Subject: noodle shaving robot in the shape of a cook

Hello,

We supply kitchen fitters who equip noodle shops. They want a machine that shaves knife-cut noodles from a loaf of stiff dough straight into the pot. It should be dressed as a cook, so that guests can watch an arm do the cutting. We expect to sell 400 a year.

It should take a 5 kg loaf and average at least 150 noodles a minute, pauses included. The noodles should be at least 350 mm long and about 10 mm wide in the middle; narrower ends are welcome. Reckon with 30 N at the knife. The pot stands in front on a low burner, with its rim 700 mm above the floor.

The machine gets a bay 900 mm wide and 900 mm deep, under a hood at 1.9 m, and everything must stay inside that while it works. Staff roll it out to clean behind it. It may weigh 75 kg at most, and two people must be able to carry it up a stair in two loads. Supply is a 220 V single-phase socket with a GB 2099 plug, and the rating is 370 W.

Expect flour, steam and wet cloths. Whatever carries the dough must come off for washing without tools. One button must stop all motion, and nothing may start by itself after a stop or a power cut.

We can pay 6,500 yuan a machine. We know you are a sheet-metal shop with a small machine room. We would pay for three or four small moulds, but not for one the size of a body, and final assembly should need no more than two people.

Regards,
Purchasing, kitchen equipment

**Design reasoning**

**Three strokes a second**

The rate and the noodle's length set everything else. At 150 a minute with pauses, I want about 185 strokes a minute while cutting. A 5 kg loaf at roughly 1.2 kg per litre is 4.2 litres, which I shape as 400 x 150 x 70 mm. The knife must run off both ends of it, so its edge needs about 500 mm of stroke.

A straight slide is the first idea. At half of 515 mm and 19.5 rad/s, its ends see about 98 m/s², so each kilogram of slide costs 98 N at every turn, on guides that sit in flour. A forearm that wipes across the dough like a windscreen wiper needs no guides, only bearings at its elbow, and it looks like a cook. I take the forearm, with its edge 373 mm from the elbow.

A servo at the elbow could drive it, but it would have to reverse six times a second, and 6,500 yuan has no room for it. One induction gearmotor turns steadily at the shoulder instead: 1400 rpm through 7.5:1 gives 187 rpm. A crank of 40 mm throw pulls a rod on the lever's 58 mm tail, so the swing is about 2 x asin(40/58) = 87 degrees and the stroke 515 mm along the slope.

The 30 N cut asks 30 x 0.373 = 11.2 N m at the elbow, 193 N in the rod and 7.7 N m at the crank, all at mid-stroke. With inertia I estimate a peak of 9.5 N m, still to be tested. The motor is rated 10 and peaks at 14.

The dough lies on a board tilted 32 degrees, and the knife cuts downhill toward the pot. The slope also shortens the swept length in plan, which helps in a 900 mm bay. The board is a crescent 193 mm wide whose long edges roughly follow the knife's arc, and the loaf is shaped to the same curve. Because it steps straight sideways by 10 mm, the grooves lie closer together toward the ends: 10 x cos 38° is about 8 mm at the lower end, and the top layers come nearer 7. The email welcomes that taper.

**Who moves sideways, who moves down**

After each noodle something must step 10 mm while the edge is uphill of the loaf. That is a quarter turn, 0.08 s. Moving the torso means about 24 kg; carriage, board and loaf are about 11.4 kg. At a peak of 200 mm/s the acceleration is 6.7 m/s², so the board needs 76 N and the torso would need 160 N. The board steps.

Its screw is a 16 x 20 ball screw on a NEMA 23 stepper. 76 N is 0.27 N m at the screw; rotor and screw bring my estimate to 0.45 N m, against 0.6 available at 600 rpm. That is the tightest drive.

The layer's depth is a slow move, so the torso takes it and the fast carriage stays light. It sinks on four 20 mm posts, driven by a Tr16 x 4 screw. The lead angle is 5.2 degrees and the friction angle about 5.9 at a coefficient of 0.1, so on paper the screw holds without a brake, though by too little to trust above hands: below 0.09, which grease can give, the torso can sink. The torso's weight is 24 x 9.81 = 235 N, against the 450 N that the drive is rated for. Each millimetre of lift moves the stroke 0.53 mm uphill. Past 66 mm of lift the edge no longer clears the board's lower end, and that limits the loaf to 70 mm thick.

**A wet lid with a moving carriage under it**

The screw and two supported 16 mm rails sit inside the base box. The board's load comes up through two 5 mm fins in slots 8 mm wide, too narrow for a finger. Above the lid the fins are screwed into a shut, welded saddle.

Bellows over the slots would trap dough. I let a PET film travel with the carriage and roof the slots. At the end of travel it reaches 421 mm from the machine's middle, which the bay's width allows. An aluminium partition keeps whatever still gets in away from the electrics, and the carriage's bay has four drain holes.

**Pieces and how the shop makes them**

At 400 a year I stay with laser, press brake, saw, lathe and mill. A moulded body is ruled out by the email, so the figure is 1 mm stainless 304, creased and rolled, and the base cover is 1.5 mm. Press-brake bends mostly have an inside radius of the sheet's own thickness, and boxes are welded from two or more blanks.

The floor pan is 3 mm zinc-plated S235. It carries the traverse, the lift tower and the electrics, with two channels welded under the tower so that the figure doesn't nod with the knife. The stand is 40 x 3 angle, mitred, welded into two frames and bolted to four legs.

Drive blocks, elbow block and shoulder hub are 6061, bored where bearings sit. The hub centres gearhead and arm, and holds a 6005 bearing on the crank. Without it the gearhead would carry the rod's pull 73 mm out from its face.

The knife lever is 8 mm 304. Where it narrows to 22 mm, the cut gives 30 x 278 / 645 = 13 MPa. Turning its end round at about 360 rad/s² adds roughly as much, and both together stay far below the 200 MPa or so that 304 bears in fatigue. It turns in two 6204 bearings at the end of a 30 mm square tube.

The blade is hardened 420, a gouge with a 10 mm floor. It is pitched 22 degrees and bevelled at 12, which leaves 10 degrees of clearance on the floor, but only 2.5 on the flanks. The dough board is routed HDPE. Its holder hooks over two bars, the hooks open downhill so that the loaf seats them, and one star knob clamps it.

Three small moulds make the neck ring, the keypad bezel and the foam hand; the keypad's membrane is vacuum formed. Head, cap and sleeve are bought.

**Stopping, wiring, building**

The red latching button and the knife motor's thermal contact lie in the circuit of two coils: a contactor for the knife motor and a latch relay for both stepper drivers. Either contact cuts all three drives without software, and they stay off until start is pressed. Motor and sensor leads run to the torso as two plugged loops with slack for the lift. The M12 and M16 connectors can't be swapped.

Assembly goes upward from the pan: rails and carriage, partition, electrics, lift tower, welded cover, torso frame, board, knife drive, shells and head. In the traverse the ball nut is tightened last, so that it finds its place on the screw. For service, the drivers and the control board drop out under the pan on trays, the mains units lie behind the rear panel, and the lift's screw is reached through a hatch with the torso raised.

**Against the email**

- Rate: met within a loaf, missed once loaf changes count. 15 noodles make a layer. Even if going down by an 8 mm layer costs two idle strokes, 187 x 15/17 = 165 a minute. But seven such layers last only 38 s, which leaves 4 s for a change, and raising the torso 66 mm at 15 mm/s alone takes 4.4 s. Thinner layers leave more time. I see no cheap cure: may the 150 count without loaf changes?
- Length: met for most noodles, which run the loaf's 400 mm. In the top layers the knife's arc lies about 35 mm uphill of the loaf's curve, so two or three noodles at the loaf's sides come out under 350 mm: missed there. The loaf's long sides must be plumb, not square to the board, to follow the arc throughout.
- Width: met by the 10 mm step, to be tested in dough.
- 5 kg loaf: met by volume. Its grip is to be tested: it sticks to the wetted board, at about 56 N over 0.06 m², or 0.9 kPa. If it slips, it lands in the hot pot, so the holder's plate is bent up at the lower end into a ledge 170 mm wide. It stands 8 mm above the board, which leaves the edge about 4 mm at the last cut. Whether that stops a 70 mm loaf is to be tested too: alone, the ledge would press on the dough with 56 / (150 x 8) = 0.047 N/mm², or 47 kPa.
- Bay: met without the guard, about 750 mm wide at the end of travel and 770 mm deep to the bend of the mains lead, of 900 each way.
- Hood: met, about 1.67 m of 1.9 with the torso fully up.
- Pot: the knife's lowest point is about 770 mm up, so it clears the rim at 700. Where the noodles land is to be tested.
- Mass: about 68 kg by adding up the pieces. That is under 75, and guard and brakes must fit in the 7 kg left; to be weighed. The stand, about 12 kg, is the second load; carrying the rest up a stair by its handles is to be tested.
- 220 V: met, single-phase with a GB 2099 plug. 370 W: to be measured. The knife motor's 250 W is at its shaft, so fully loaded it would draw more, but the cut takes only about 30 N x 0.4 m x 3.1 a second = 37 W on average. Inertia, friction, the motor's losses and the 24 V side come on top.
- Washing: met for the board and its holder, which one star knob frees. The blade needs a spanner: must it come off by hand too? Then its nut has to become a knob.
- Restart: met for the drives, nothing starts by itself until start is pressed. The torso could still sink until the lift has its brake. Stop: missed so far. One button cuts all drives, but the knife has no brake and coasts, so its stopping time and the lift screw's hold are to be tested. Knife motor and lift need brakes that grip without power, and the knife must stand before a hand can reach it. Their room has to be worked out.
- Rolling out: it has four castors, but that so tall a machine doesn't tip at a sill isn't shown. The height of its centre of mass has to be worked out.
- Flour, steam and wet cloths, and assembly by two people: to be tested. Before that, the vent slots in the torso's hatch need a hood like the rear panel's, as water can get through them to the 220 V motor.
- Moulds: met, three and the membrane's form, of three or four. Price: not costed; pieces, bought units and labour have to be added up against 6,500 yuan before release.

Some weak spots come from my own choices and stay open. The last cut stays about 12 mm above the board, so a sixth of a full loaf goes back to the kneader: can the shops work with that? The knife is open to view and to hands, so knife and elbow need a clear guard within the bay, with a door switch in the stop circuit. How noodles leave it without letting a hand in has to be worked out. The sleeve is the elbow's only cover, so the bearings there, drawn with plain shields, need rubber seals. The machine's centre of mass lies above its handles, and with one a side it could tip over, so each side has two, 304 mm apart. The start and up buttons sit forward to make room for the rear one on the left, which hangs under the keypad's edge. The film reaches out over the front ones and has to be tied up for the stair.

To the buyer: the model that follows doesn't have the guard and the brakes yet. I can't release it without them.

design.py (build123d, millimetres) builds the pieces and their assembly, and ends with product, the parts list, where each made piece names the folder of its shop programs. Its other words: bodies: what moves as one, the first standing still; joins: how the copies of a body hold; joints: a tree, each at 0 in the pose drawn; stops: copies that meet at the end of a range; loops: pins that close a linkage; couples: gears, screws, belts and cables; cables: drawn only; order: each copy with the way it comes from, and how far; show: about six seconds of the product at work; slings: cloth or cord fast to two bodies; in_place: wound, tied or threaded where it sits; carries: the load of its use; yearly: how many are made in a year; spec: the ratings, loads, sizes and flows of such a product; aside: pushed off its place meanwhile; drives: what moves each axis; tools: tool points with their payload; unit: two parts of one bought reducer or screw. Part 1 of 4:

FILE: design.py
"""Chef-figure noodle shaving robot, single-arm model on its wheeled stand."""

from functools import cache
from math import acos, asin, atan2, cos, degrees, exp, hypot, pi, radians, sin, tan

from build123d import *


SKIN, SHEET = 1.0, 1.5  # stainless sheet of the figure, and of the base
CLEAR = {3: 3.4, 4: 4.5, 5: 5.5, 6: 6.6, 8: 9.0, 10: 11.0}  # clearance holes
PITCH = {3: 0.5, 4: 0.7, 5: 0.8, 6: 1.0, 8: 1.25, 10: 1.5}
LEAD_IN, DRAFT, WALL = 0.5, 1, 2.5  # chamfer of seats; draft and wall of mouldings
EDGE_BREAK = 0.3  # brushed onto the cut edges that a hand meets
CLINCH_HOLE = {3: 4.2, 4: 5.4, 5: 6.4}


def square(u, v=None):
    """The corners of a pattern that reaches u and v to each side."""
    return [(a * u, b * (v or u)) for a, b in ((1, 1), (-1, 1), (-1, -1), (1, -1))]


def polar(r, angle):
    return r * cos(radians(angle)), r * sin(radians(angle))


def turned(point, angle):
    return polar(hypot(*point), degrees(atan2(point[1], point[0])) + angle)


# Stand
STAND_W, STAND_D, STAND_H = 460, 504, 650
ANGLE, ANGLE_T, ANGLE_ROOT = 40, 3, 5  # GB/T 706; the frames' corners are cut back to clear the root radius, which is drawn sharp
CASTOR_H, WHEEL_D, WHEEL_W, TRAIL = 68, 50, 20, 16
FOOT_T, STEM_IN, STEM_L = 5, 21, 20
FRAME_Z = (100, STAND_H - ANGLE)  # undersides of the lower frame and of the tray
BOLT_IN, BOLT_UP = 26, 22
LEG_Z = CASTOR_H + FOOT_T
SIDE_RAIL, END_RAIL = STAND_D - 2 * ANGLE_T, STAND_W - 2 * ANGLE_T

# Base box, about the middle of the floor pan's top face
BASE_W, BASE_D, BASE_H = 420, 470, 160
BUFFER_FOOT_H, PAN_T, PAN_RIM = 17, 3, 25
FLOOR_Z = FRAME_Z[1] + ANGLE_T + BUFFER_FOOT_H + PAN_T
TOP = BASE_H - PAN_T
PAN_X, PAN_Y = BASE_W / 2 - SHEET, BASE_D / 2 - SHEET
FEET = square(192, 220)
RIM_SCREW_Z, RIM_SCREW_Y, PANEL_HOOK_X, PANEL_HOOK_T = 13, (-20, 195), 170, 3
RIB, RIB_T = (24, 400, 15), 2  # channels under the lift tower
PANEL_SCREW_X, PANEL_SCREW_Z = 196, TOP - 13
END_FRAME, REAR_SCREW_X = 22, 65  # welded into each end of the cover; two more screws along the rear panel's top
GASKET, GASKET_GAP = (8, 3), 2  # foam strip under both end panels and on the partition, squeezed to this gap
PANEL_LAP = 16  # the front panel's top flange laps over the lid
VENTS_AT, HOOD = (-85, 80), (150, 90, 12)  # in the rear panel
STEPPER_WAY, STEPPER_HATCH_SCREWS, HATCH_MARGIN = (72, 84), [(u, z) for u in (-44, 44) for z in (36, 76)], 10  # the traverse's stepper comes out through the right side
EAR_X, EAR_Z, EAR_R = 170, 34, 12  # the rear panel braces the cover against two ears of the pan, above the stand's rail
SLOT_X, SLOT_W, SLOT_RIM = (-55, 185), 8, (5, 3)  # two slots for the carriage's fins, too narrow for a finger, and the rims that keep water out of them
PARTITION_Y, PARTITION_FOOT, PARTITION_LIP, PARTITION_W, PARTITION_GAP = -30, 18, 14, 396, 1  # between the carriage's bay and the electrics
PARTITION_SCREWS, STEPPER_LEAD = [(x, PARTITION_Y - 11) for x in (-140, -60, 80, 180)], (-190, 100)  # x, y in its foot; x, z of its grommet
DRAIN_X, DRAIN_D = (-30, 120), 6  # in the floor of the carriage's bay, under the slots
BUTTONS = [(50, 119), (103, 119), (103, 61), (163, 61)]  # y, z: start, up, down, stop
BUTTON_D, BUTTON_H = 22, 22  # IEC 60947-5-1 panel hole of 22.3
HANDLE_AT, HANDLE_SPAN = [(-124, TOP - 22), (180, TOP - 13)], 72  # y, z of the two on each side; the front ones hang clear of the film's end
INLET, FUSE, SWITCH = (165, 70), (120, 120), (70, 120)  # x, z on the rear panel
RISERS, SLACK_LOOP = [(-15, 213), (20, 213)], 90  # sockets of the sensor and motor cables to the torso, and their loop
CONNECTOR_D, CONNECTOR_OUT, CONNECTOR_IN = (12, 16), 34, 12  # two sizes, so that sensor and motor can't be swapped
OUTLET_RING, INLET_RING = 5, 9  # height of the coupling ring over socket contacts, and over pins in their shroud
DRIP_RAIL, DRIP_R, DRIP_AT = (112, 30, 10), 3, (150, 2)

# Keypad pod
POD_Y, POD_L, POD_SLOPE = 122, 162, 32
POD_X, POD_Z, POD_W, POD_FOOT = 171, 59, 96, (92, 191)  # middle of its top above the cover; where its walls stand
POD_WINDOW, RIBBON_WAY, RIBBON_GROMMET = (140, 76), (162, 160), (32, 25, 4)  # hole, bore and lip of the ribbon's grommet in the cover
BEZEL, BEZEL_SCREWS, BEZEL_RIM, RECESS_Z = (166, 100, 3.5), square(75.5, 30), 3, 3  # its screws lie under the membrane
BEZEL_GASKET, BEZEL_STOP = (164, 88, 1.5), (6, 1)  # foam, squeezed to the height of four stops
KEYPAD, KEYPAD_DROP = (136, 72), 7.5
KEYPAD_SCREWS = [(-64, -31), (64, -31), (53, 19.5), (-64, 31), (22, -14)]
MEMBRANE_T, KEY, KEY_RISE, KEY_H = 0.3, (12, 9), 0.6, 11  # each key is a pad embossed in the membrane, over a switch 11 high
KEYS = [(u, v) for v in (27, 12, -3) for u in (26, 44, 62)] + [(u, v) for v in (-17, -32) for u in (-50, -20, 10)]
DISPLAY_AT, DISPLAY, WINDOW, WINDOW_T, DISPLAY_PINS = (-23, 14), (70, 42, 4.5), (52, 32), 1.5, 18
WINDOW_Z = RECESS_Z - WINDOW_T
KEYPAD_PLUG = (42, -24)
PCB_T = 1.6

# Screw drives, one size for traverse and lift
NEMA, NEMA_L, NEMA_HOLES, NEMA_PILOT = 56.4, 56, square(23.57), 38.1  # NEMA 23 face
DRIVE_W, DRIVE_L, CHAMBER_L, CAP_T = 60, 63, 44, 3
SEAT_D, SEAT_L, SHOULDER_D, CHAMBER_D, KEY_HOLE, NEMA_TAP, FOOT_TAP = 26, 16, 23, 38.2, (25, 22), 12, 10  # for 6000 bearings
DRIVE_FEET = [(u, z) for u in (-23.5, 23.5) for z in (24, 39)]
SCREW_D, NUT_D, NUT_FLANGE, NUT_HOLES = 16, 28, 48, [polar(19, a) for a in (45, 135, 225, 315)]
BUFFER_D, BUFFER_L = 28, 13
SENSOR_L, SENSOR_GAP = 40, 1

# Traverse
TRAVERSE, TRAVERSE_LEAD, BALL_NUT_L = (-30, 160), 20, 47  # the sensors trip 5 before each buffer, with the knife at the board's edge
INDEX, INDEX_ARC, INDEX_SPEED = 10, (135, 225), 200  # the board steps by a noodle's width between these crank angles, while the edge is uphill of a loaf 400 long that lies from its lower end; it stands for cut and return
SCREW_Y, SCREW_Z, DRIVE_X = -132, 29, -146  # drive block and end support are milled to this height
RAIL_GAUGE, RAIL_X, RAIL_L = 60, 52, 300  # SBR16 supported rails
RAIL_HOLES = [(u, v) for u in (-75, 75) for v in (-15, 15)]
SLIDE_H, SLIDE_W, SLIDE_AT, SLIDE_HOLES = 45, 45, 24, square(15, 16)
SUPPORT_X, SUPPORT_T, SUPPORT_H, SUPPORT_FEET = 190, 12, 44, 20
SUPPORT_SEAT, SUPPORT_WAY = (22, 9), 18  # for a 608 bearing
CARRIAGE_X, UPRIGHT_IN, UPRIGHT_T, UPRIGHT_W, UPRIGHT_H = 0, 22, 5, 104, 215
SHOE, SHOE_X, SHOE_FLAG = (94, 46, 5), -5, (16, 6)
FIN_Y, FIN_T, FIN_W, FIN_Z = 31, 5, 43, (45, 105, 154)  # above the screw: its foot, the lower uprights' top, its tip
BRIDGE, BRIDGE_GAP = (94, 130, 3), 1.5  # runs over the rims, and reaches 25 past the fins, so that it covers a slot's end before a fin closes on it
SADDLE_T, SADDLE_H, SADDLE_SCREWS = 2, 24.5, [(u, 145) for u in (-13, 13)]
COLLAR_T, COLLAR_GAP, FILM_SCREWS = 2, 3, [(k * 39, v) for k in (-1, 1) for v in (-57, 0, 57)]
FILM_T, FILM_X, FILM_Y, FLAP, FLAP_DROOP = 0.5, (-222, 234), (-103, 109), 42, 50
OVERRUN = 5
LIMITS_X = [CARRIAGE_X + SHOE_X + end + k * (SHOE_FLAG[0] / 2 - OVERRUN) for end, k in zip(TRAVERSE, (-1, 1))]

# Dough board and its holder: x across, s up the slope, h square to it
TILT = 32
BOARD_X, BOARD_W, BOARD_L, BOARD_R, BOARD_T = -99, 193, 456, 400, 10
HOLDER_T, HOLDER_IN = 2, 3
LIP_W, LIP_H, LIP_ANGLE = 28, 11, 32  # a lip round the board's long edge, at its lower corner
LEDGE_W, LEDGE_H = 170, 8  # the lip on the board's lower end stands this far above it, below the last cut, to stop a loaf that slips
BOARD_SCREWS = [(-35, -190), (90, -190), (-35, 190), (90, 190), (20, 0), (135, 0)]
BARS, BAR_D = [(10, -72), (70, -100)], 16  # s, h of the two bars that the holder hooks on
STUD_L, BAR_TAP, PILOT_HOLE = 18, 18, (2.7, 8.2)
CHEEK_X, CHEEK_T, HOOK, HOOK_FLARE = (CARRIAGE_X - UPRIGHT_IN + 1, 88), 3, 14, 3  # an upright guides the inner cheek
BAR_CONE = (2.5, 1.5)  # leads the outer cheek from the bar to its stud

# Lift tower, about its own middle
LIFT, LIFT_LEAD = (-5, 115), 4
TOWER_X, TOWER_Y = -60, 108
PILLARS, PILLAR_D, PILLAR_L, PILLAR_TAP, DECK = square(112, 50), 20, 137, 20, (250, 130, 10)
POSTS, POST_D, POST_L, POST_SEAT = square(85, 44), 20, 226, 5  # h6 shafts in H7 seats of the deck
TOP_PLATE = (200, 110, 6)
LIFT_PLATE, LIFT_PLATE_Z = (252, 136, 10), 228
BUSH_D, BUSH_L, BUSH_FLANGE, BUSH_HOLES = 32, 80, (42, 8), square(15.2)  # LMK20L
BUSH_WAY, BUSH_SEAT = 35, (55, 1)  # the four seats are faced at one height, after welding
CABLE_WAYS, GROMMET = [(85, 0), (-85, 0)], (14, 8, 2)
DOG, HOME, DOG_L = (48, 44), (48, 0), 60  # lower and upper sensor; the depth screw
PEDESTAL = (264, 152, 220)
LIFT_HATCH, LIFT_HATCH_Z, LIFT_HATCH_SCREWS = (140, 150), 120, square(78, 65)  # with the torso up, the way to depth screw and lead screw
DECK_TOP = PILLAR_L + DECK[2]

# Torso, about the shoulder axis
SHOULDER_Z = 510
TORSO_W, TORSO_D, TORSO_HEM, CREASE, CROWN, ARCH_R = 280, 166, -253, 81, 122, 105
HATCH, HATCH_Z, HATCH_LAP = (190, 132), -14, 16
HATCH_SCREWS, HATCH_SOCKETS = square(103, 74), [(45, -48), (80, -48)]
TIE, TIE_T, TIE_Z, TIE_DROP, TIE_SCREWS, TIE_PLAY = 25, 4, -98, 15, (-90, 90), 1.5
SIDE_LIP, SIDE_SCREWS = 20, (-115, 40)
MOTOR_PLATE_T, CHEEK_PLATE_T = 8, 5
FRAME_WINDOW, FRAME_WINDOW_Z = (88, 140), -186
FRAME_FOOT = LIFT_PLATE_Z + LIFT_PLATE[2] - SHOULDER_Z
GEARHEAD, GEAR_OFFSET, GEAR_HOLES, SHAFT_D, SHAFT_L, KEY_W = 104, 20, square(42.4), 15, 42, 5  # gearhead of 104 frame, screws on a 120 circle
GEAR_BOSS, SHAFT_COLLAR = (40, 3), (20, 4)  # the gearhead's pilot, and the shoulder of its shaft
HUB_SPIGOT, HUB_FLANGE, HUB_NOSE = 50, (80, 13), (56, 16)  # the shoulder hub
HUB_SEAT = (47.02, 12.5)  # H7, for a 6005 bearing; its outer ring finds its place and is set there with retaining compound
SHOULDER_BOLTS = [polar(34, a) for a in (0, 90, 180, 270)]
COUNTER = (-32, -47)  # stroke sensor
LEFT_ARM_T = 32
LEFT_ARM = [(-5, 29, 42), (-44, -84, -34), (-47, -156, 26), (32, -140, 32)]  # shoulder, crook, fist, elbow
TACKS, TACK_D = (0.07, 0.18, 0.3, 0.86, 0.94), 4  # notches for the tack welds, in shares of the way round the left arm
NECK_D, NECK_Z, SPIGOT_D, SPIGOT_L, NECK_BOSS, NECK_SCREWS = 104, CROWN + 3, 40, 60, 9, (-32, 32)
TRIM_T, STRIPE_W, MEDAL_D, MEDAL_Z, RIBBON_W = 0.5, 18, 80, -29, 22

# Right arm: the upper arm about the shoulder, the forearm about the elbow on the board's plane
UPPER_ARM, SHOULDER_H, ELBOW_X = 400, 28, -180
ARM_W, ARM_R, ARM_END = 101, 67, (-320, -51, 28)
ARM_POSTS, ARM_POST_D, ARM_POST_TAP = [(-122, 41), (-162, -47)], 12, 14
SHOULDER_PLATE_T, BEAM, BEAM_WALL, BEAM_S = 8, 30, 2, (36, 330)
BLOCK_W, BLOCK_L, BLOCK_H, BLOCK_Z, BLOCK_HOLES, ELBOW_PLATE_T = 52, 58, 34, -8, square(19.5, 22.5), 10  # narrow across the arm, where the rod end passes it
PIVOT_D, PIVOT_FLANGE, LEVER_HOLES, PILOT_D = 20, 46, [polar(17, a) for a in (45, 135, 225, 315)], 12
ELBOW_SEAT, COLLAR_D, PILOT_L = 47, 27, 5  # for 6204 bearings
LEVER_Z, LEVER_T, LEVER_W, LEVER_L = 36, 8, 22, 338
TAIL, THROW, ROD_CENTRES = 58, 40, 401  # a swing of 87 degrees: 515 at the edge, past both ends of the board
CRANK_WEB, CRANK_T, JOURNAL_D, HUB_L, CRANK_COLLAR = (18, 11), 12, 25, 35, (30, 2)  # the web's radius round the shaft and round the pin
KEYWAY = SHAFT_D / 2 + 2.3  # DIN 6885 keyway
FLAG_T, FLAG_R, FLAG_HUB, FLAG_GAP, CRANK_SPACER, TAIL_SPACER = 3, 62, 13, 2, 12, 4
BALL_W, ROD_END_L, ROD_GRIP = 14, 43, 14  # SI10 rod ends
SWING = -4
HOLDER_BOLT, BLADE_STUD, KNIFE_HOLDER, HOLDER_X = 327, 348, (39, 22, 12), 315
BLADE_PITCH, BEVEL, BEVEL_REACH, SEAT_DROP = 22, 12, 12, 4.5  # nose down: the bevel clears the cut by 10 degrees on the floor and 2.5 on the flanks
KNIFE_R, BLADE_W, BLADE_T, TROUGH, FLANK, TAB_RISE, OUTER_FLANK = 373, 26, 1.0, 10, 50, 14.5, 9
THROWER, THROWER_ANGLE, THROWER_NECK = (18, 28), 60, (7, 3)
HAND_SCREW, HAND_BUSH = 112, (8, 5.3, 7)

# Electrics on the floor pan: middle, size, reach of the screws from the middle
DRIVER_X, DRIVER, DRIVER_EARS = (-65, 65), (100, 34, 76), 56  # each side of the lift's stepper
SUPPLY_AT, SUPPLY, SUPPLY_HOLES = (-96, 200), (159, 30, 97), [(-58.5, 0), (58.5, 0)]
REGULATOR_AT, REGULATOR, REGULATOR_EARS = (50, 196), (70, 45, 70), 41
CONTACTOR_AT, CONTACTOR, CONTACTOR_EARS = (140, 190), (36, 55, 62), 24
RELAY_AT, RELAY, RELAY_EARS = (5, 5), (30, 44, 50), 20
TERMINALS_AT, TERMINALS, TERMINALS_EARS = (110, 130), (44, 24, 20), 28
EARTH, COVER_EARTH, PANEL_EARTH = (172, 135), (198, 95), (160, 120)  # studs: x, y on the pan; y, z in the cover; x, z on the rear panel
FRAME_EARTH, SHELL_EARTH = (20, 69), (118, -40)  # studs in the torso: x, y on the rear tie; x, z on the back
CONTROL_AT, CONTROL, CONTROL_HOLES, STANDOFF_L = (127, 55), (110, 90), square(50, 40), 12
TRAY_T, TRAY_LAP = 2, 16  # drivers and control board come out downward on trays
DRIVER_BAY, CONTROL_BAY = (172, 124), (114, 94)
TRAY_Z = -PAN_T - TRAY_T
PLUGS = {  # reference: ways, place on the control board; plugs with the same number of ways have the same pin-out
    "J1": (2, 36, 36), "J2": (4, -34, 36), "J3": (4, -16, 36), "J4": (3, -34, -36), "J5": (3, -18, -36), "J6": (3, -2, -36),
    "J7": (3, 14, -36), "J8": (3, 30, -36), "J9": (6, 42, -14), "J10": (5, 21, 36), "J11": (4, 3, 36)}
RIBBON_PLUG, PLUG_NAMES = (-45, 0), {2: "Two-way plug", 3: "Three-way plug", 4: "Four-way plug", 5: "Five-way plug", 6: "Six-way plug"}

# Frames
BASE = Pos(0, BASE_D / 2, FLOOR_Z)
TOWER = BASE * Pos(TOWER_X, TOWER_Y, 0)
SHOULDER = TOWER * Pos(0, 0, SHOULDER_Z)
UPPER = SHOULDER * Rot(TILT, 0, 0)
ELBOW = UPPER * Pos(ELBOW_X, -UPPER_ARM, -SHOULDER_H)
FOREARM = ELBOW * Rot(0, 0, SWING)
BOARD = ELBOW * Pos(-TOWER_X - ELBOW_X, 0, 0)
CARRIAGE = BASE * Pos(CARRIAGE_X, SCREW_Y, SCREW_Z)
POD_FACE = Pos(POD_X, 0, POD_Z) * Rot(0, POD_SLOPE, 0) * Rot(0, 0, 90)
POD = BASE * Pos(0, POD_Y, TOP) * POD_FACE
BLADE_SEAT = Pos(0, 0, LEVER_Z - SEAT_DROP) * Rot(BLADE_PITCH, 0, 0)  # on the forearm
ARCH = Pos(0, 0, CROWN - ARCH_R - NECK_Z) * Plane.YZ.location  # its axis, from the neck ring
ACROSS = Plane.YZ.location  # stands a flat piece up, its thickness along x
LEFT, RIGHT, FRONT, REAR, UP, DOWN = (1, 0, 0), (-1, 0, 0), (0, -1, 0), (0, 1, 0), (0, 0, 1), (0, 0, -1)  # the figure's own sides

SIDE_X = -TORSO_W / 2
CRANK_X = MOTOR_PLATE_T - LIFT_PLATE[0] / 2 - SHAFT_COLLAR[1]
PIN_X = CRANK_X - HUB_L - CRANK_T - FLAG_T - CRANK_SPACER - BALL_W / 2
TAIL_Z = LEVER_Z - TAIL_SPACER - BALL_W / 2
TAIL_PIN = Vector(ELBOW_X - polar(TAIL, SWING)[0], -UPPER_ARM - polar(TAIL, SWING)[1], TAIL_Z - SHOULDER_H)
SPAN = hypot(TAIL_PIN.Y, TAIL_PIN.Z)
CRANK_ANGLE = degrees(atan2(TAIL_PIN.Z, TAIL_PIN.Y) - acos(((PIN_X - TAIL_PIN.X) ** 2 + SPAN**2 + THROW**2 - ROD_CENTRES**2) / (2 * THROW * SPAN)))
CRANK_PIN = Vector(PIN_X, *polar(THROW, CRANK_ANGLE))
BAR_HOLES = [tuple((CARRIAGE.inverse() * BOARD * Pos(0, s, h)).position)[1:] for s, h in BARS]
BAR_L = CHEEK_X[1] - CARRIAGE_X + UPRIGHT_IN
BRIDGE_Z = TOP + SLOT_RIM[1] + BRIDGE_GAP + BRIDGE[2] - SCREW_Z  # its top, above the screw


def at(x, y, z, way=UP):
    """A place whose z axis points along way."""
    return Plane((x, y, z), x_dir=(0, 1, 0) if way[0] else (1, 0, 0), z_dir=way).location


def belt(circles, closed=False):
    """Edges of a line drawn taut past circles (x, y, r): r > 0 lies to its left, r < 0 to its right, r = 0 is a point."""
    runs, edges = [], []
    for (x0, y0, r0), (x1, y1, r1) in zip(circles, circles[1:] + circles[:closed]):
        a = atan2(y1 - y0, x1 - x0) - asin((r1 - r0) / hypot(x1 - x0, y1 - y0))
        runs.append((Vector(x0 + r0 * sin(a), y0 - r0 * cos(a)), Vector(x1 + r1 * sin(a), y1 - r1 * cos(a)), Vector(cos(a), sin(a))))
    for k, (start, end, way) in enumerate(runs):
        edges.append(Edge.make_line(start, end))
        if (closed or k + 1 < len(runs)) and circles[(k + 1) % len(circles)][2]:
            edges.append(Edge.make_tangent_arc(end, way, runs[(k + 1) % len(runs)][0]))
    return edges


def outline(*circles):
    """The face inside a belt that runs anticlockwise."""
    return Face(Wire(belt([(*c, 0)[:3] for c in circles], True)))


def inset(circles, t):
    return [(x, y, r - t) for x, y, r in circles]


def strip(circles, t):
    """The section of a sheet t thick that lies to the left of an open belt."""
    outer = belt(circles)
    ends = [e @ k + (e % k).rotate(Axis.Z, 90) * t for e, k in ((outer[0], 0), (outer[-1], 1))]
    inner = belt([(ends[0].X, ends[0].Y, 0), *inset(circles[1:-1], t), (ends[1].X, ends[1].Y, 0)])
    face = Face(Wire([*outer, Edge.make_line(outer[-1] @ 1, ends[1]), *inner, Edge.make_line(ends[0], outer[0] @ 0)]))
    return face if face.normal_at().Z > 0 else -face


def folded(points, t, r=None):
    """The section of a sheet that lies to the left of a line of corners, bent with the inside radius r."""
    circles = [(*points[0], 0)]
    for p, q, s in zip(points, points[1:], points[2:]):
        a, b = (Vector(p) - Vector(q)).normalized(), (Vector(s) - Vector(q)).normalized()
        radius = (r or t) + t if a.cross(b).Z < 0 else -(r or t)
        centre = Vector(q) + (a + b).normalized() * abs(radius) / sin(radians(a.get_angle(b)) / 2)
        circles.append((centre.X, centre.Y, radius))
    return strip([*circles, (*points[-1], 0)], t)


def holes(points, d):
    """Round holes in the sketch at hand."""
    with Locations(*points):
        Circle(d / 2, mode=Mode.SUBTRACT)


def bore(places, d, depth):
    """Holes that go into the part at hand, down each place's z axis."""
    with Locations(*places):
        Cylinder(d / 2, depth, align=(Align.CENTER, Align.CENTER, Align.MAX), mode=Mode.SUBTRACT)


def tapped(places, d, depth):
    """Blind threads, drilled three pitches deeper."""
    bore(places, d, depth)
    bore(places, d - PITCH[d], depth + 3 * PITCH[d])


def lead_in_bore(place, d, depth):
    """A seat whose mouth is chamfered."""
    bore([place], d, depth)
    with Locations(place):
        Cone(d / 2, d / 2 + LEAD_IN, LEAD_IN, align=(Align.CENTER, Align.CENTER, Align.MAX), mode=Mode.SUBTRACT)


def break_edges(sheet, t, size, covered=lambda edge: False):
    """Chamfers the cut edges of the sheet at hand on both faces, but for round holes and covered edges. Size 0 leaves it as the laser cuts it."""
    if size:
        normals = {}
        for face in sheet.faces():
            for edge in face.edges():
                normals.setdefault(edge, []).append(face.normal_at(edge @ 0.5))
        cut = [edge for edge, n in normals.items() if abs(n[0].dot(n[-1])) < 0.01 and abs(edge.length - t) > 0.001]
        chamfer([edge for edge in cut if not edge.is_closed and not covered(edge)], size)


def block(size, x=0, y=0, z=0, mode=Mode.ADD):
    """A box that stands on x, y, z."""
    with Locations((x, y, z)):
        Box(*size, align=(Align.CENTER, Align.CENTER, Align.MIN), mode=mode)


def rod(d, z0, z1, x=0, y=0, mode=Mode.ADD):
    with Locations((x, y, (z0 + z1) / 2)):
        Cylinder(d / 2, abs(z1 - z0), mode=mode)


def half_section(*points):
    """A turned outline (radius, z), ready to revolve about z."""
    return Face(Wire.make_polygon([(r, 0, z) for r, z in points]))


# ---------------------------------------------------------------- stand


def angle_iron(size, t):
    return outline((0, 0), (size, 0), (size, t), (t, t), (t, size), (0, size))


LEG_HOLES = [hole for z in FRAME_Z for hole in (at(BOLT_IN, 0, z + BOLT_UP - LEG_Z, FRONT), at(0, BOLT_IN, z + BOLT_UP - LEG_Z, RIGHT))]


def make_leg():
    with BuildPart() as leg:
        extrude(angle_iron(ANGLE, ANGLE_T), STAND_H - LEG_Z)
        bore(LEG_HOLES, CLEAR[8], ANGLE_T)
    return leg.part


def make_foot_plate():
    with BuildPart() as plate:
        with BuildSketch():
            Rectangle(ANGLE, ANGLE, align=Align.MIN)
            holes([(STEM_IN, STEM_IN)], CLEAR[10])
        extrude(amount=FOOT_T)
    return plate.part


def rail_holes(length):
    return [at(k * (length / 2 + ANGLE_T - BOLT_IN), 0, BOLT_UP, FRONT) for k in (-1, 1)]


def frame_rail(length):
    with BuildPart() as rail:
        extrude(Plane.YZ * angle_iron(ANGLE, ANGLE_T), length / 2 - ANGLE_ROOT, both=True)
        mitres = outline((-length / 2, 0), (length / 2, 0), (length / 2 - ANGLE, ANGLE), (ANGLE - length / 2, ANGLE))
        extrude(mitres, ANGLE, mode=Mode.INTERSECT)
        bore(rail_holes(length), CLEAR[8], ANGLE_T)
    return rail.part


def make_side_rail():
    return frame_rail(SIDE_RAIL)


def make_end_rail():
    return frame_rail(END_RAIL)


# ---------------------------------------------------------------- base box


def ears(middle, reach):
    return [(middle[0] + k * reach, middle[1]) for k in (-1, 1)]


def about(middle, points):
    return [(middle[0] + u, middle[1] + v) for u, v in points]


def tray_holes(bay):
    return square(bay[0] / 2 - TRAY_LAP - 10, (bay[1] + TRAY_LAP) / 2)


RAILS = [(RAIL_X, SCREW_Y + k * RAIL_GAUGE) for k in (-1, 1)]
RAIL_SCREWS = [p for rail in RAILS for p in about(rail, RAIL_HOLES)]
DRIVE_SCREWS = [*[(DRIVE_X + z, SCREW_Y + u) for u, z in DRIVE_FEET], *[(SUPPORT_X + SUPPORT_T / 2, SCREW_Y + k * SUPPORT_FEET) for k in (-1, 1)]]
UNIT_SCREWS = [*ears(REGULATOR_AT, REGULATOR_EARS), *ears(CONTACTOR_AT, CONTACTOR_EARS), *ears(RELAY_AT, RELAY_EARS),
               *ears(TERMINALS_AT, TERMINALS_EARS)]
SLOTS = [(sum(SLOT_X) / 2, SCREW_Y + k * FIN_Y) for k in (-1, 1)]
DRAINS = [(x, y) for x in DRAIN_X for _, y in SLOTS]
LIMIT_Z = SLIDE_H + SHOE[2] / 2
RIM_SIDES = [at(k * PAN_X, y, RIM_SCREW_Z, (k, 0, 0)) for k in (-1, 1) for y in RIM_SCREW_Y]
DRIVER_SCREWS = [(x, k * DRIVER_EARS) for x in DRIVER_X for k in (-1, 1)]
BAYS = [((TOWER_X, TOWER_Y), DRIVER_BAY), (CONTROL_AT, CONTROL_BAY)]
TRAY_SCREWS = [p for middle, bay in BAYS for p in about(middle, tray_holes(bay))]
RIM_EARS = [at(k * EAR_X, PAN_Y, EAR_Z, REAR) for k in (-1, 1)]
FRAME_SCREWS = [(k * x, PANEL_SCREW_Z) for x in (PANEL_SCREW_X, REAR_SCREW_X) for k in (-1, 1)]
FRONT_HOLES = [at(x, -PAN_Y, z, FRONT) for x, z in FRAME_SCREWS[:2]]
REAR_HOLES = [at(x, PAN_Y, z, REAR) for x, z in FRAME_SCREWS]
STEPPER_HATCH_HOLES = [at(-BASE_W / 2, SCREW_Y + u, z, RIGHT) for u, z in STEPPER_HATCH_SCREWS]
PANEL_HOLES = RIM_SIDES + RIM_EARS + FRONT_HOLES + REAR_HOLES + STEPPER_HATCH_HOLES
LIFT_HATCH_HOLES = [at(x, PEDESTAL[1] / 2, LIFT_HATCH_Z + z, REAR) for x, z in LIFT_HATCH_SCREWS]
HANDLES = [at(k * BASE_W / 2, y, z, (k, 0, 0)) * Rot(0, 0, 90 - 90 * k) for k in (-1, 1) for y, z in HANDLE_AT]
HANDLE_HOLES = [place * Pos(k * HANDLE_SPAN / 2, 0, 0) for place in HANDLES for k in (-1, 1)]
BUTTON_HOLES = [at(BASE_W / 2, y, z, LEFT) for y, z in BUTTONS]


def make_floor_pan():
    """Carries all that is inside the base"""
    with BuildPart() as pan:
        for plane, half, reach in ((Plane.XZ, PAN_X, PAN_Y), (Plane.YZ, PAN_Y, PAN_X)):
            section = folded([(-half, PAN_RIM - PAN_T), (-half, -PAN_T), (half, -PAN_T), (half, PAN_RIM - PAN_T)], PAN_T)
            extrude(plane * section, reach - 3 * PAN_T, both=True)
        for x in (-EAR_X, EAR_X):
            ear = outline((x - EAR_R - 6, RIM_SCREW_Z), (x + EAR_R + 6, RIM_SCREW_Z), (x, EAR_Z, EAR_R))
            extrude(Plane.XZ.offset(-PAN_Y) * ear, PAN_T, dir=FRONT)
        block((6 * PAN_T, STEPPER_WAY[0], PAN_RIM), -PAN_X, SCREW_Y, -PAN_T, Mode.SUBTRACT)
        for middle, bay in BAYS:
            extrude(Pos(*middle, 0) * outline(*[(u, v, 2) for u, v in square(bay[0] / 2 - 2, bay[1] / 2 - 2)]), -PAN_T, mode=Mode.SUBTRACT)
        for points, d in ((FEET, CLEAR[6]), (DRAINS, DRAIN_D), (DRIVE_SCREWS, CLEAR[5]), (RAIL_SCREWS, CLINCH_HOLE[5]), (about((TOWER_X, TOWER_Y), PILLARS), CLEAR[8]),
                          (UNIT_SCREWS + PARTITION_SCREWS + TRAY_SCREWS, CLINCH_HOLE[4]), (about(SUPPLY_AT, SUPPLY_HOLES), CLEAR[3])):
            bore([at(x, y, 0) for x, y in points], d, PAN_T)
        bore(RIM_SIDES + RIM_EARS, CLINCH_HOLE[5], PAN_T)
    return pan.part


def make_pan_rib(edge_break=EDGE_BREAK):
    """Welded under the pan, below two pillars, so that the figure doesn't nod with the knife"""
    half, length, depth = RIB[0] / 2, *RIB[1:]
    with BuildPart() as rib:
        extrude(Plane.XZ * folded([(half, -depth), (half, 0), (-half, 0), (-half, -depth)], RIB_T), length / 2, both=True)
        bore([at(0, TOWER_Y + v, 0) for _, v in PILLARS[::2]], CLEAR[8], RIB_T)
        break_edges(rib, RIB_T, edge_break)
    return rib.part


def tray(bay, seats, d):
    with BuildPart() as plate:
        with BuildSketch():
            RectangleRounded(bay[0] + 4, bay[1] + 2 * TRAY_LAP, 4)
            holes(tray_holes(bay), CLEAR[4])
            holes(seats, d)
        extrude(amount=TRAY_T)
    return plate.part


def make_driver_tray():
    """Also the way to the lift's stepper"""
    return tray(DRIVER_BAY, DRIVER_SCREWS, CLINCH_HOLE[4])


def make_control_tray():
    return tray(CONTROL_BAY, CONTROL_HOLES, CLINCH_HOLE[3])


def make_base_cover():
    half = BASE_W / 2
    with BuildPart() as cover:
        extrude(Plane.XZ * folded([(half, -PAN_T), (half, TOP), (-half, TOP), (-half, -PAN_T)], SHEET), PAN_Y - GASKET_GAP, both=True)
        with BuildSketch(Plane.XY.offset(TOP)):
            with Locations(*SLOTS):
                RectangleRounded(SLOT_X[1] - SLOT_X[0], SLOT_W, 2)
            with Locations((TOWER_X, TOWER_Y)):
                RectangleRounded(PEDESTAL[0] - 16, PEDESTAL[1] - 16, 8)
            for place, d in ((RIBBON_WAY, RIBBON_GROMMET[0]), *[(riser, d + 0.2) for riser, d in zip(RISERS, CONNECTOR_D)]):
                with Locations(place):
                    Circle(d / 2)
        extrude(amount=-SHEET, mode=Mode.SUBTRACT)
        with BuildSketch(Plane(at(-half, SCREW_Y, 0, LEFT))):
            RectangleRounded(STEPPER_WAY[0], 2 * STEPPER_WAY[1], 5)
        extrude(amount=SHEET, mode=Mode.SUBTRACT)
        bore([place * Pos(0, 0, SHEET) for place in RIM_SIDES], 6, SHEET)
        bore(HANDLE_HOLES + STEPPER_HATCH_HOLES, CLINCH_HOLE[5], SHEET)
        bore(BUTTON_HOLES, BUTTON_D + 0.3, SHEET)
    return cover.part


def arch_band(half, top, r, width):
    """A band along both sides and the top of the cover's end, from above the pan's rim."""
    inner, under = half - width, top - width
    return outline((half, PAN_RIM), (half - r, top - r, r), (r - half, top - r, r), (-half, PAN_RIM), (-inner, PAN_RIM), (2 - inner, under - 2, -2), (inner - 2, under - 2, -2), (inner, PAN_RIM))


def make_end_frame():
    """Seam welded into the cover, so that its corners are shut; the panel is screwed to it"""
    with BuildPart() as frame:
        with BuildSketch():
            add(arch_band(PAN_X, TOP - SHEET, SHEET, END_FRAME))
            holes(FRAME_SCREWS, CLINCH_HOLE[5])
        extrude(amount=SHEET)
    return frame.part


def make_panel_gasket():
    """At its free thickness."""
    with BuildPart() as gasket:
        extrude(arch_band(BASE_W / 2 - 0.2, TOP - 0.2, 2 * SHEET, GASKET[0]), GASKET[1])
    return gasket.part


def make_slot_rim():
    """Seam welded round a fin's slot, under the film"""
    length, width = SLOT_X[1] - SLOT_X[0], SLOT_RIM[0]
    with BuildPart() as rim:
        with BuildSketch():
            RectangleRounded(length + 2 * width, SLOT_W + 2 * width, 2 + width)
            RectangleRounded(length, SLOT_W, 2, mode=Mode.SUBTRACT)
        extrude(amount=SLOT_RIM[1])
    return rim.part


PARTITION_H = TOP - SHEET - GASKET_GAP


def make_partition():
    """Keeps water, flour and fingers in the carriage's bay away from the electrics, and carries the traverse's two sensors"""
    bend, top = 2 * SHEET + 1, PARTITION_H
    low, wide = PAN_X - PAN_T - PARTITION_GAP, PAN_X - PARTITION_GAP
    side = [(low, bend), (low, PAN_RIM), (wide, PAN_RIM), (wide, top - bend)]
    with BuildPart() as partition:
        extrude(Plane.YZ * folded([(-PARTITION_FOOT, SHEET), (0, SHEET), (0, top), (PARTITION_LIP, top)][::-1], SHEET), PARTITION_W / 2, both=True)
        extrude(Plane.XZ * outline(*side, *[(-x, z) for x, z in side[::-1]]), SHEET, dir=REAR)
        bore([at(x, y - PARTITION_Y, SHEET) for x, y in PARTITION_SCREWS], CLEAR[4], SHEET)
        bore([at(x, 0, LIMIT_Z, FRONT) for x in LIMITS_X], 8.2, SHEET)
        bore([at(STEPPER_LEAD[0], 0, STEPPER_LEAD[1], FRONT)], GROMMET[0], SHEET)
    return partition.part


def make_partition_gasket():
    """At its free thickness."""
    with BuildPart() as gasket:
        block((PARTITION_W, *GASKET))
    return gasket.part


def make_stepper_hatch():
    height = STEPPER_WAY[1] + PAN_T + HATCH_MARGIN
    with BuildPart() as hatch:
        with BuildSketch():
            with Locations((0, height / 2 - PAN_T)):
                RectangleRounded(2 * (STEPPER_HATCH_SCREWS[-1][0] + HATCH_MARGIN), height, 4)
            holes(STEPPER_HATCH_SCREWS, 6)
        extrude(amount=SHEET)
    return hatch.part


def end_panel():
    with BuildSketch() as panel:
        with Locations((0, BASE_H / 2 - PAN_T)):
            RectangleRounded(BASE_W, BASE_H, 2 * SHEET)
        holes(FRAME_SCREWS[:2], 6)
    return panel.sketch


def make_front_panel(edge_break=EDGE_BREAK):
    """Its top flange roofs the seam that the film sheds onto, and keeps the panel straight on its gasket."""
    top, root = TOP + SHEET, TOP - 4 * SHEET
    with BuildPart() as panel:
        extrude(end_panel(), SHEET)
        block((BASE_W, 2 * (top - root), SHEET), y=top, mode=Mode.SUBTRACT)
        extrude(Plane.YZ * folded([(top, SHEET - PANEL_LAP), (top, SHEET), (root, SHEET)], SHEET), BASE_W / 2, both=True)
        break_edges(panel, SHEET, edge_break)
    return panel.part


def make_rear_panel(edge_break=EDGE_BREAK):
    """Mains entry, fuse, switch and vents"""
    with BuildPart() as panel:
        with BuildSketch():
            add(end_panel())
            holes([*FRAME_SCREWS[2:], *[(k * EAR_X, EAR_Z) for k in (-1, 1)]], 6)
            holes([INLET], 16.2)
            holes([FUSE], 12.2)
            with Locations(SWITCH):
                Rectangle(19.2, 12.9, mode=Mode.SUBTRACT)
            with Locations(VENTS_AT), GridLocations(12, 0, 12, 1):
                SlotOverall(70, 4, rotation=90, mode=Mode.SUBTRACT)
        extrude(amount=SHEET)
        break_edges(panel, SHEET, edge_break)
    return panel.part


def make_vent_hood(edge_break=EDGE_BREAK):
    """Welded over the rear panel's vents, and open downward"""
    x, y, depth = HOOD[0] / 2, HOOD[1] / 2, HOOD[2]
    with BuildPart() as hood:
        extrude(Plane.XZ.offset(y) * folded([(-x, depth), (-x, 0), (x, 0), (x, depth)], SKIN), HOOD[1] - 3 * SKIN, dir=REAR)
        extrude(Plane.YZ * folded([(-y, 0), (y, 0), (y, depth)], SKIN), x - 3 * SKIN, both=True)
        break_edges(hood, SKIN, edge_break)
    return hood.part


def make_panel_hook():
    """Welded inside the front panel; it drops over the pan's rim"""
    rim, slot = PAN_RIM - PAN_T, PAN_T + 0.6
    with BuildPart() as hook:
        extrude(outline((0, rim + 1), (slot, rim + 1), (slot, rim - 3), (slot + 2, rim - 6), (11, rim - 6), (11, rim + 7), (0, rim + 16)), PANEL_HOOK_T)
    return hook.part


def pedestal_wall(k):
    """Front (k = 1) or back (k = -1) of the column that the torso telescopes over, with one of its sides."""
    x, y = k * PEDESTAL[0] / 2, k * PEDESTAL[1] / 2
    return folded([(-x, -y), (x, -y), (x, y - k * SKIN)], SKIN)


def make_pedestal_half():
    with BuildPart() as half:
        extrude(pedestal_wall(1), PEDESTAL[2])
    return half.part


def make_pedestal_back():
    with BuildPart() as back:
        extrude(pedestal_wall(-1), PEDESTAL[2])
        with BuildSketch(Plane(at(0, PEDESTAL[1] / 2, LIFT_HATCH_Z, REAR))):
            RectangleRounded(*LIFT_HATCH, 10)
        extrude(amount=-SKIN, mode=Mode.SUBTRACT)
        bore(LIFT_HATCH_HOLES, CLINCH_HOLE[4], SKIN)
    return back.part


def make_pedestal_hatch(edge_break=EDGE_BREAK):
    with BuildPart() as hatch:
        with BuildSketch():
            RectangleRounded(LIFT_HATCH[0] + 2 * HATCH_LAP, LIFT_HATCH[1] + 2 * HATCH_MARGIN, 6)
            holes(LIFT_HATCH_SCREWS, CLEAR[4])
        extrude(amount=SKIN)
        break_edges(hatch, SKIN, edge_break)
    return hatch.part


def pod_corners():
    u, v = polar(POD_W / 2, -POD_SLOPE)
    return [(POD_FOOT[1], 0), (POD_X + u, POD_Z + v), (POD_X - u, POD_Z - v), (POD_FOOT[0], 0)]


def make_pod():
    corners = pod_corners()
    for foot, top in ((0, 1), (3, 2)):  # the walls lean: each stands on the lower edge of its square end
        way = (Vector(corners[top]) - Vector(corners[foot])).normalized()
        corners[foot] = tuple(Vector(corners[foot]) + way * max(0, SHEET * way.X / way.Y * (1 if foot else -1)))[:2]
    with BuildPart() as pod:
        extrude(Plane.XZ * folded(corners, SHEET), POD_L / 2, both=True)
        with BuildSketch(Plane(POD_FACE)):
            RectangleRounded(*POD_WINDOW, 2)
            with Locations(*BEZEL_SCREWS):
                Circle(CLINCH_HOLE[3] / 2)
        extrude(amount=-SHEET, mode=Mode.SUBTRACT)
    return pod.part


def make_pod_end():
    with BuildPart() as end:
        with BuildSketch() as shape:
            Polygon(*pod_corners(), align=None)
            fillet(shape.vertices().sort_by(Axis.Y)[2:], 2 * SHEET)
        extrude(amount=SHEET)
    return end.part


def make_drip_rail():
    """Keeps water and dough on the lid away from the keypad."""
    with BuildPart() as rail:
        with BuildSketch(Plane.YZ):
            RectangleRounded(*DRIP_RAIL[1:], DRIP_R)
        extrude(amount=DRIP_RAIL[0] / 2, both=True)
    return rail.part


RECESS = (BEZEL[0] - 2 * BEZEL_RIM, BEZEL[1] - 2 * BEZEL_RIM)
MEMBRANE = (RECESS[0] - 1, RECESS[1] - 1)


def make_keypad_bezel():
    top = Plane.XY.offset(BEZEL[2])
    with BuildPart() as bezel:
        with BuildSketch():
            RectangleRounded(*BEZEL[:2], 3)
        extrude(amount=BEZEL[2], taper=DRAFT)
        chamfer(bezel.edges().group_by(Axis.Z)[-1], 1)
        with BuildSketch(top):
            RectangleRounded(*RECESS, 1)
        extrude(amount=RECESS_Z - BEZEL[2], mode=Mode.SUBTRACT)
        with BuildSketch():
            with Locations(*KEYS):  # room for the membrane to flex
                RectangleRounded(KEY[0] + 2, KEY[1] + 2, 3.5)
            with Locations(DISPLAY_AT):
                RectangleRounded(*WINDOW, 2)
        extrude(amount=BEZEL[2], taper=DRAFT, mode=Mode.SUBTRACT)
        with BuildSketch(top), Locations(DISPLAY_AT):
            RectangleRounded(WINDOW[0] + 6.5, WINDOW[1] + 6.5, 1)
        extrude(amount=WINDOW_Z - BEZEL[2], taper=DRAFT, mode=Mode.SUBTRACT)
        with BuildSketch(), Locations(*KEYPAD_SCREWS):
            Circle(3)
        extrude(amount=-KEYPAD_DROP, taper=DRAFT)
        fillet(bezel.edges().filter_by(GeomType.CIRCLE).filter_by(lambda e: e.is_closed and abs(e.center().Z) < 0.01), 0.8)
        bore([at(u, v, -KEYPAD_DROP, DOWN) for u, v in KEYPAD_SCREWS], 2.3, 8.5)
        for u, v in BEZEL_SCREWS:
            rod(BEZEL_STOP[0], -BEZEL_STOP[1], 0, u, v)
        with Locations(*[(u, v, RECESS_Z) for u, v in BEZEL_SCREWS]):
            CounterSinkHole(CLEAR[3] / 2, 6.8 / 2, RECESS_Z + BEZEL_STOP[1], 90)
    return bezel.part


def key_pads(skin):
    """The form that embosses the membrane, with a skin of that thickness on it."""
    with BuildPart() as form:
        with BuildSketch(Plane.XY.offset(skin)):
            Rectangle(*MEMBRANE)
        extrude(amount=-2 - skin)
        grow = KEY_RISE + skin * tan(radians(22.5))
        with BuildSketch(Plane.XY.offset(skin)), Locations(*KEYS):
            RectangleRounded(KEY[0] + 2 * grow, KEY[1] + 2 * grow, 2 + grow)
        extrude(amount=KEY_RISE, taper=45)
    return form.part


def make_keypad_membrane():
    """Stuck on all over: it seals the keys, the screws and the window's edge."""
    with BuildPart() as membrane:
        add(key_pads(MEMBRANE_T))
        add(key_pads(0), mode=Mode.SUBTRACT)
        with BuildSketch(), Locations(DISPLAY_AT):
            RectangleRounded(*WINDOW, 2)
        extrude(amount=MEMBRANE_T, mode=Mode.SUBTRACT)
    return membrane.part


def make_keypad_gasket():
    """At its free thickness; it runs outside the screws"""
    with BuildPart() as gasket:
        with BuildSketch():
            RectangleRounded(*BEZEL_GASKET[:2], 2)
            RectangleRounded(POD_WINDOW[0] + 2, POD_WINDOW[1] + 2, 3, mode=Mode.SUBTRACT)
            with GridLocations(0, 2 * BEZEL_SCREWS[0][1], 1, 2):
                SlotCenterToCenter(2 * BEZEL_SCREWS[0][0], BEZEL_STOP[0] + 0.6, mode=Mode.SUBTRACT)
        extrude(amount=BEZEL_GASKET[2])
    return gasket.part


def make_display_window():
    with BuildPart() as window:
        with BuildSketch():
            RectangleRounded(WINDOW[0] + 6, WINDOW[1] + 6, 1)
        extrude(amount=WINDOW_T)
    return window.part


def circuit_board(size, screws):
    with BuildPart() as board:
        with BuildSketch():
            Rectangle(*size)
            holes(screws, 3.2)
        extrude(amount=PCB_T)
    return board.part


def make_keypad_board():
    return circuit_board(KEYPAD, KEYPAD_SCREWS)


def make_control_board():
    return circuit_board(CONTROL, CONTROL_HOLES)


# ---------------------------------------------------------------- screw drives and traverse

DRIVE_TAPS = [at(u, -SCREW_Z, z, FRONT) for u, z in DRIVE_FEET]


def make_drive_block():
    """NEMA 23 face at z = 0, a chamber for the coupling, and a seat for two 6000 bearings at the far end."""
    with BuildPart() as housing:
        block((DRIVE_W, DRIVE_W / 2 + SCREW_Z, DRIVE_L), y=(DRIVE_W / 2 - SCREW_Z) / 2)
        lead_in_bore(at(0, 0, 0, DOWN), CHAMBER_D, CHAMBER_L)
        lead_in_bore(at(0, 0, DRIVE_L), SEAT_D, SEAT_L)
        bore([at(0, 0, DRIVE_L)], SHOULDER_D, DRIVE_L)
        tapped([at(u, v, z, way) for u, v in NEMA_HOLES for z, way in ((0, DOWN), (DRIVE_L, UP))], 5, NEMA_TAP)
        tapped(DRIVE_TAPS, 5, FOOT_TAP)
        bore([at(0, DRIVE_W / 2, KEY_HOLE[1], REAR)], KEY_HOLE[0], DRIVE_W / 2)  # for the key of the coupling
    return housing.part


def make_bearing_cap():
    with BuildPart() as cap:
        with BuildSketch():
            RectangleRounded(2 * SCREW_Z - 1, 2 * SCREW_Z - 1, 4)
            holes([(0, 0)], 22)
            holes(NEMA_HOLES, CLEAR[5])
        extrude(amount=CAP_T)
    return cap.part


SUPPORT_TAPS = [at(k * SUPPORT_FEET, -SCREW_Z, SUPPORT_T / 2, FRONT) for k in (-1, 1)]


def make_end_support():
    """Seat of the 608 at the ball screw's free end; the screw's axis is z."""
    with BuildPart() as support:
        block((DRIVE_W, SUPPORT_H, SUPPORT_T), y=SUPPORT_H / 2 - SCREW_Z)
        lead_in_bore(at(0, 0, 0, DOWN), *SUPPORT_SEAT)
        bore([at(0, 0, SUPPORT_T)], SUPPORT_WAY, SUPPORT_T)
        tapped(SUPPORT_TAPS, 5, FOOT_TAP)
    return support.part


def lower_upright(nut_screws=()):
    """Stands on both shoes; the fins are welded to its edges."""
    sill, half, waist, (foot, top, _) = SLIDE_H + SHOE[2] - SCREW_Z, UPRIGHT_W / 2, FIN_Y - FIN_T / 2, FIN_Z
    side = [(25, -19, 5), (30, sill), (half, sill), (half, sill + 8), (waist + 2 * FIN_T, foot), (waist, foot), (waist, top)]
    with BuildPart() as upright:
        with BuildSketch():
            add(outline(*side, *[(-y, *rest) for y, *rest in side[::-1]]))
            holes([(0, 0)], NUT_D + 1)
            if nut_screws:
                holes(nut_screws, 5)
            with Locations((0, 62)):
                RectangleRounded(34, 60, 10, mode=Mode.SUBTRACT)
        extrude(amount=UPRIGHT_T)
    return upright.part


def make_nut_upright():
    """The nut's holes are tapped after welding, in a jig that stands on the shoes."""
    return lower_upright(NUT_HOLES)


def make_stop_upright():
    return lower_upright()

def make_fin():
    """Rises through its slot in the lid, into the saddle."""
    (foot, shoulder, tip), wide, neck = FIN_Z, UPRIGHT_IN + UPRIGHT_T, FIN_W / 2
    side = [(wide, foot), (wide, shoulder), (neck, shoulder + 10), (neck - 4, tip - 4, 4)]
    with BuildPart() as fin:
        with BuildSketch():
            add(outline(*side, *[(-x, *rest) for x, *rest in side[::-1]]))
            holes(SADDLE_SCREWS, 6)
            holes([(0, (foot + shoulder) / 2)], 30)
        extrude(amount=FIN_T)
    return fin.part


def upper_upright(d):
    """Seam welded on the bridge, where it shuts one end of the saddle."""
    half = UPRIGHT_W / 2
    with BuildPart() as upright:
        with BuildSketch():
            add(outline((-half, BRIDGE_Z), (half, BRIDGE_Z), (half - 10, UPRIGHT_H - 10, 10), (10 - half, UPRIGHT_H - 10, 10)))
            holes(BAR_HOLES, d)
            holes([(-5, UPRIGHT_H - 30)], 30)
        extrude(amount=UPRIGHT_T)
    return upright.part


def make_screw_upright():
    return upper_upright(CLEAR[8])


def make_bar_upright():
    return upper_upright(BAR_D + 0.3)


SADDLE_Y = FIN_Y + FIN_T / 2 + SADDLE_T
SADDLE_HOLES = [at(u, k * SADDLE_Y, z, (0, k, 0)) for k in (-1, 1) for u, z in SADDLE_SCREWS]


def make_saddle():
    """Seam welded over the bridge's opening: a shut roof, screwed to the fins."""
    y, top = SADDLE_Y, BRIDGE_Z + SADDLE_H
    with BuildPart() as saddle:
        extrude(Plane.YZ * folded([(y, BRIDGE_Z), (y, top), (-y, top), (-y, BRIDGE_Z)], SADDLE_T), UPRIGHT_IN, both=True)
        bore(SADDLE_HOLES, CLEAR[6], SADDLE_T)
    return saddle.part


SHOE_HOLES = [p for k in (-1, 1) for p in about((k * SLIDE_AT, 0), SLIDE_HOLES)]


def make_shoe():
    with BuildPart() as shoe:
        with BuildSketch():
            RectangleRounded(*SHOE[:2], 2)
            with Locations((0, SHOE[1] / 2)):  # trips the end sensors
                RectangleRounded(SHOE_FLAG[0], 2 * SHOE_FLAG[1], 1)
            holes(SHOE_HOLES, CLEAR[5])
        extrude(amount=SHOE[2])
    return shoe.part


def make_bridge():
    with BuildPart() as bridge:
        with BuildSketch():
            RectangleRounded(*BRIDGE[:2], 6)
            Rectangle(2 * UPRIGHT_IN, 2 * (SADDLE_Y - SADDLE_T) + 1, mode=Mode.SUBTRACT)
            holes(FILM_SCREWS, 4)
        extrude(amount=BRIDGE[2])
    return bridge.part


def film_holes():
    """The window that clears the uprights' welds, and the screws round it."""
    with BuildSketch() as openings:
        RectangleRounded(2 * (UPRIGHT_IN + UPRIGHT_T + COLLAR_GAP), UPRIGHT_W + 2 * COLLAR_GAP, COLLAR_GAP)
        with Locations(*FILM_SCREWS):
            Circle(CLEAR[4] / 2)
    return openings.sketch


def make_film_collar():
    """Clamps the film on the bridge all round, so that nothing runs down the carriage into the base."""
    with BuildPart() as collar:
        with BuildSketch():
            RectangleRounded(*BRIDGE[:2], 6)
            add(film_holes(), mode=Mode.SUBTRACT)
        extrude(amount=COLLAR_T)
    return collar.part


def make_slot_film():
    """Travels with the carriage and roofs both slots from buffer to buffer; its end hangs over the side."""
    x0, x1 = (x - CARRIAGE_X for x in FILM_X)
    tip = polar(FLAP, -FLAP_DROOP)
    with BuildPart() as film:
        extrude(Plane.XZ.offset(-FILM_Y[1]) * folded([(x0, 0), (x1, 0), (x1 + tip[0], tip[1])], FILM_T, 12), FILM_Y[1] - FILM_Y[0], dir=FRONT)
        extrude(film_holes(), FILM_T, mode=Mode.SUBTRACT)
    return film.part


def make_holder_bar():
    """Screwed to one upright, through the other; the M8 stud takes a cheek and the star knob."""
    r = BAR_D / 2
    with BuildPart() as bar:
        revolve(half_section((0, 0), (r - 0.5, 0), (r, 0.5), (r, BAR_L - BAR_CONE[1]), (r - BAR_CONE[0], BAR_L), (4, BAR_L),
                             (4, BAR_L + STUD_L - 1), (3, BAR_L + STUD_L), (0, BAR_L + STUD_L)), Axis.Z)
        tapped([at(0, 0, 0, DOWN)], 8, BAR_TAP)
    return bar.part


# ---------------------------------------------------------------- dough board


def crescent(margin):
    """The board's outline, less a margin: two arcs of one radius that follow the knife."""
    half = BOARD_L / 2 - margin
    rise = BOARD_R - (BOARD_R**2 - half**2) ** 0.5
    middle = BOARD_X + BOARD_R - (BOARD_R**2 - (BOARD_L / 2) ** 2) ** 0.5
    left, right = middle + margin, middle + BOARD_W - margin
    with BuildSketch() as shape:
        with BuildLine():
            Line((left - rise, -half), (right - rise, -half))
            ThreePointArc((right - rise, -half), (right, 0), (right - rise, half))
            Line((right - rise, half), (left - rise, half))
            ThreePointArc((left - rise, half), (left, 0), (left - rise, -half))
        make_face()
        fillet(shape.vertices(), 2)
    return shape.sketch


def make_dough_board():
    with BuildPart() as board:
        extrude(crescent(0), -BOARD_T)
        bore([at(x, s, -BOARD_T, DOWN) for x, s in BOARD_SCREWS], *PILOT_HOLE)
    return board.part


LIPS = [(Pos(0, -BOARD_L / 2, 0), LEDGE_W, HOLDER_T + BOARD_T + LEDGE_H),  # place, width, height
        (Pos(BOARD_X + BOARD_W - (BOARD_R**2 - (BOARD_L / 2) ** 2) ** 0.5, 0, 0) * Rot(0, 0, 90 - LIP_ANGLE) * Pos(0, -BOARD_R, 0), LIP_W, LIP_H)]


def make_holder_plate(edge_break=EDGE_BREAK):
    with BuildPart() as plate:
        with BuildSketch():
            add(crescent(HOLDER_IN))
            holes(BOARD_SCREWS, 5)  # room for the board to swell
        extrude(amount=HOLDER_T)
        for place, width, height in LIPS:
            lip = Plane.YZ * folded([(-2 * HOLDER_T, height), (-2 * HOLDER_T, 0), (HOLDER_IN + HOLDER_T, 0)], HOLDER_T)
            extrude(place * lip, width / 2, both=True)
        break_edges(plate, HOLDER_T, edge_break)
    return plate.part


def holder_cheek(slot):
    """Its two hooks open downhill, so that the loaf's weight seats them"""
    top, (s0, h0), (s1, h1) = -BOARD_T - HOLDER_T, *BARS
    with BuildPart() as cheek:
        with BuildSketch():
            add(outline((-150, top), (-145, top - 8, 5), (s0 - 30, h0 + slot / 2), (s0 - HOOK, h0 + slot / 2), (s0 - HOOK, h1 + slot / 2), (s1 - HOOK, h1 + slot / 2),
                        (s1 - HOOK + 3, h1 - 18, 3), (s1 + 10, h1 - 11, 10), (145, top - 12, 5), (150, top)))
            for s, h in BARS:
                with Locations((s - 10, h)):
                    SlotCenterToCenter(20, slot, mode=Mode.SUBTRACT)
                mouth, lip = s - HOOK, h - slot / 2
                add(outline((mouth - 1, lip - HOOK_FLARE), (mouth + 2 * HOOK_FLARE, lip), (mouth - 1, lip)), mode=Mode.SUBTRACT)
        extrude(amount=CHEEK_T)
    return cheek.part


def make_inner_cheek():
    return holder_cheek(BAR_D + 0.4)


def make_outer_cheek():
    return holder_cheek(8.4)


# ---------------------------------------------------------------- lift tower


def tapped_bar(d, length, thread, depth, lead_in=LEAD_IN):
    r = d / 2
    with BuildPart() as bar:
        revolve(half_section((0, 0), (r - lead_in, 0), (r, lead_in), (r, length - lead_in), (r - lead_in, length), (0, length)), Axis.Z)
        tapped([at(0, 0, 0, DOWN), at(0, 0, length)], thread, depth)
    return bar.part


def make_pillar():
    return tapped_bar(PILLAR_D, PILLAR_L, 8, PILLAR_TAP)


def make_post():
    return tapped_bar(POST_D, POST_SEAT + POST_L, 8, BAR_TAP, 2 * LEAD_IN)


def make_deck():
    """The four seats are bored in one set-up, and so fix the posts' pitch."""
    with BuildPart() as deck:
        with BuildSketch():
            RectangleRounded(*DECK[:2], 8)
            holes(PILLARS + POSTS, CLEAR[8])
            holes([(0, 0)], 22)
            holes(NEMA_HOLES, CLEAR[5])
            holes([DOG], 8)
            holes(CABLE_WAYS, 40)
            with Locations((0, -48), (0, 48)):
                RectangleRounded(60, 14, 6, mode=Mode.SUBTRACT)
        extrude(amount=DECK[2])
        for x, y in POSTS:
            lead_in_bore(at(x, y, DECK[2]), POST_D, POST_SEAT)
    return deck.part


def make_top_plate():
    with BuildPart() as plate:
        with BuildSketch():
            RectangleRounded(*TOP_PLATE[:2], 10)
            holes(POSTS, CLEAR[8])
            holes([HOME], 8)
            holes([(0, 0)], 22)
            holes(CABLE_WAYS[:1], GROMMET[0])
            with Locations((-58, 0)):
                RectangleRounded(56, 56, 10, mode=Mode.SUBTRACT)
        extrude(amount=TOP_PLATE[2])
    return plate.part


def make_lift_plate():
    with BuildPart() as plate:
        with BuildSketch():
            Rectangle(*LIFT_PLATE[:2])
            holes(POSTS, BUSH_WAY)  # the bushings find their place on the posts before they are screwed down
            holes([p for post in POSTS for p in about(post, BUSH_HOLES)], 5)
            holes([(0, 0)], NUT_D + 0.5)
            holes(NUT_HOLES, CLEAR[5])
            holes([DOG], 8)
            holes(CABLE_WAYS, 26)
            with Locations((0, -44), (0, 44)):
                RectangleRounded(64, 28, 10, mode=Mode.SUBTRACT)
        extrude(amount=LIFT_PLATE[2])
        bore([at(x, y, LIFT_PLATE[2]) for x, y in POSTS], *BUSH_SEAT)
    return plate.part


GEAR_SCREWS = about((0, GEAR_OFFSET), GEAR_HOLES)
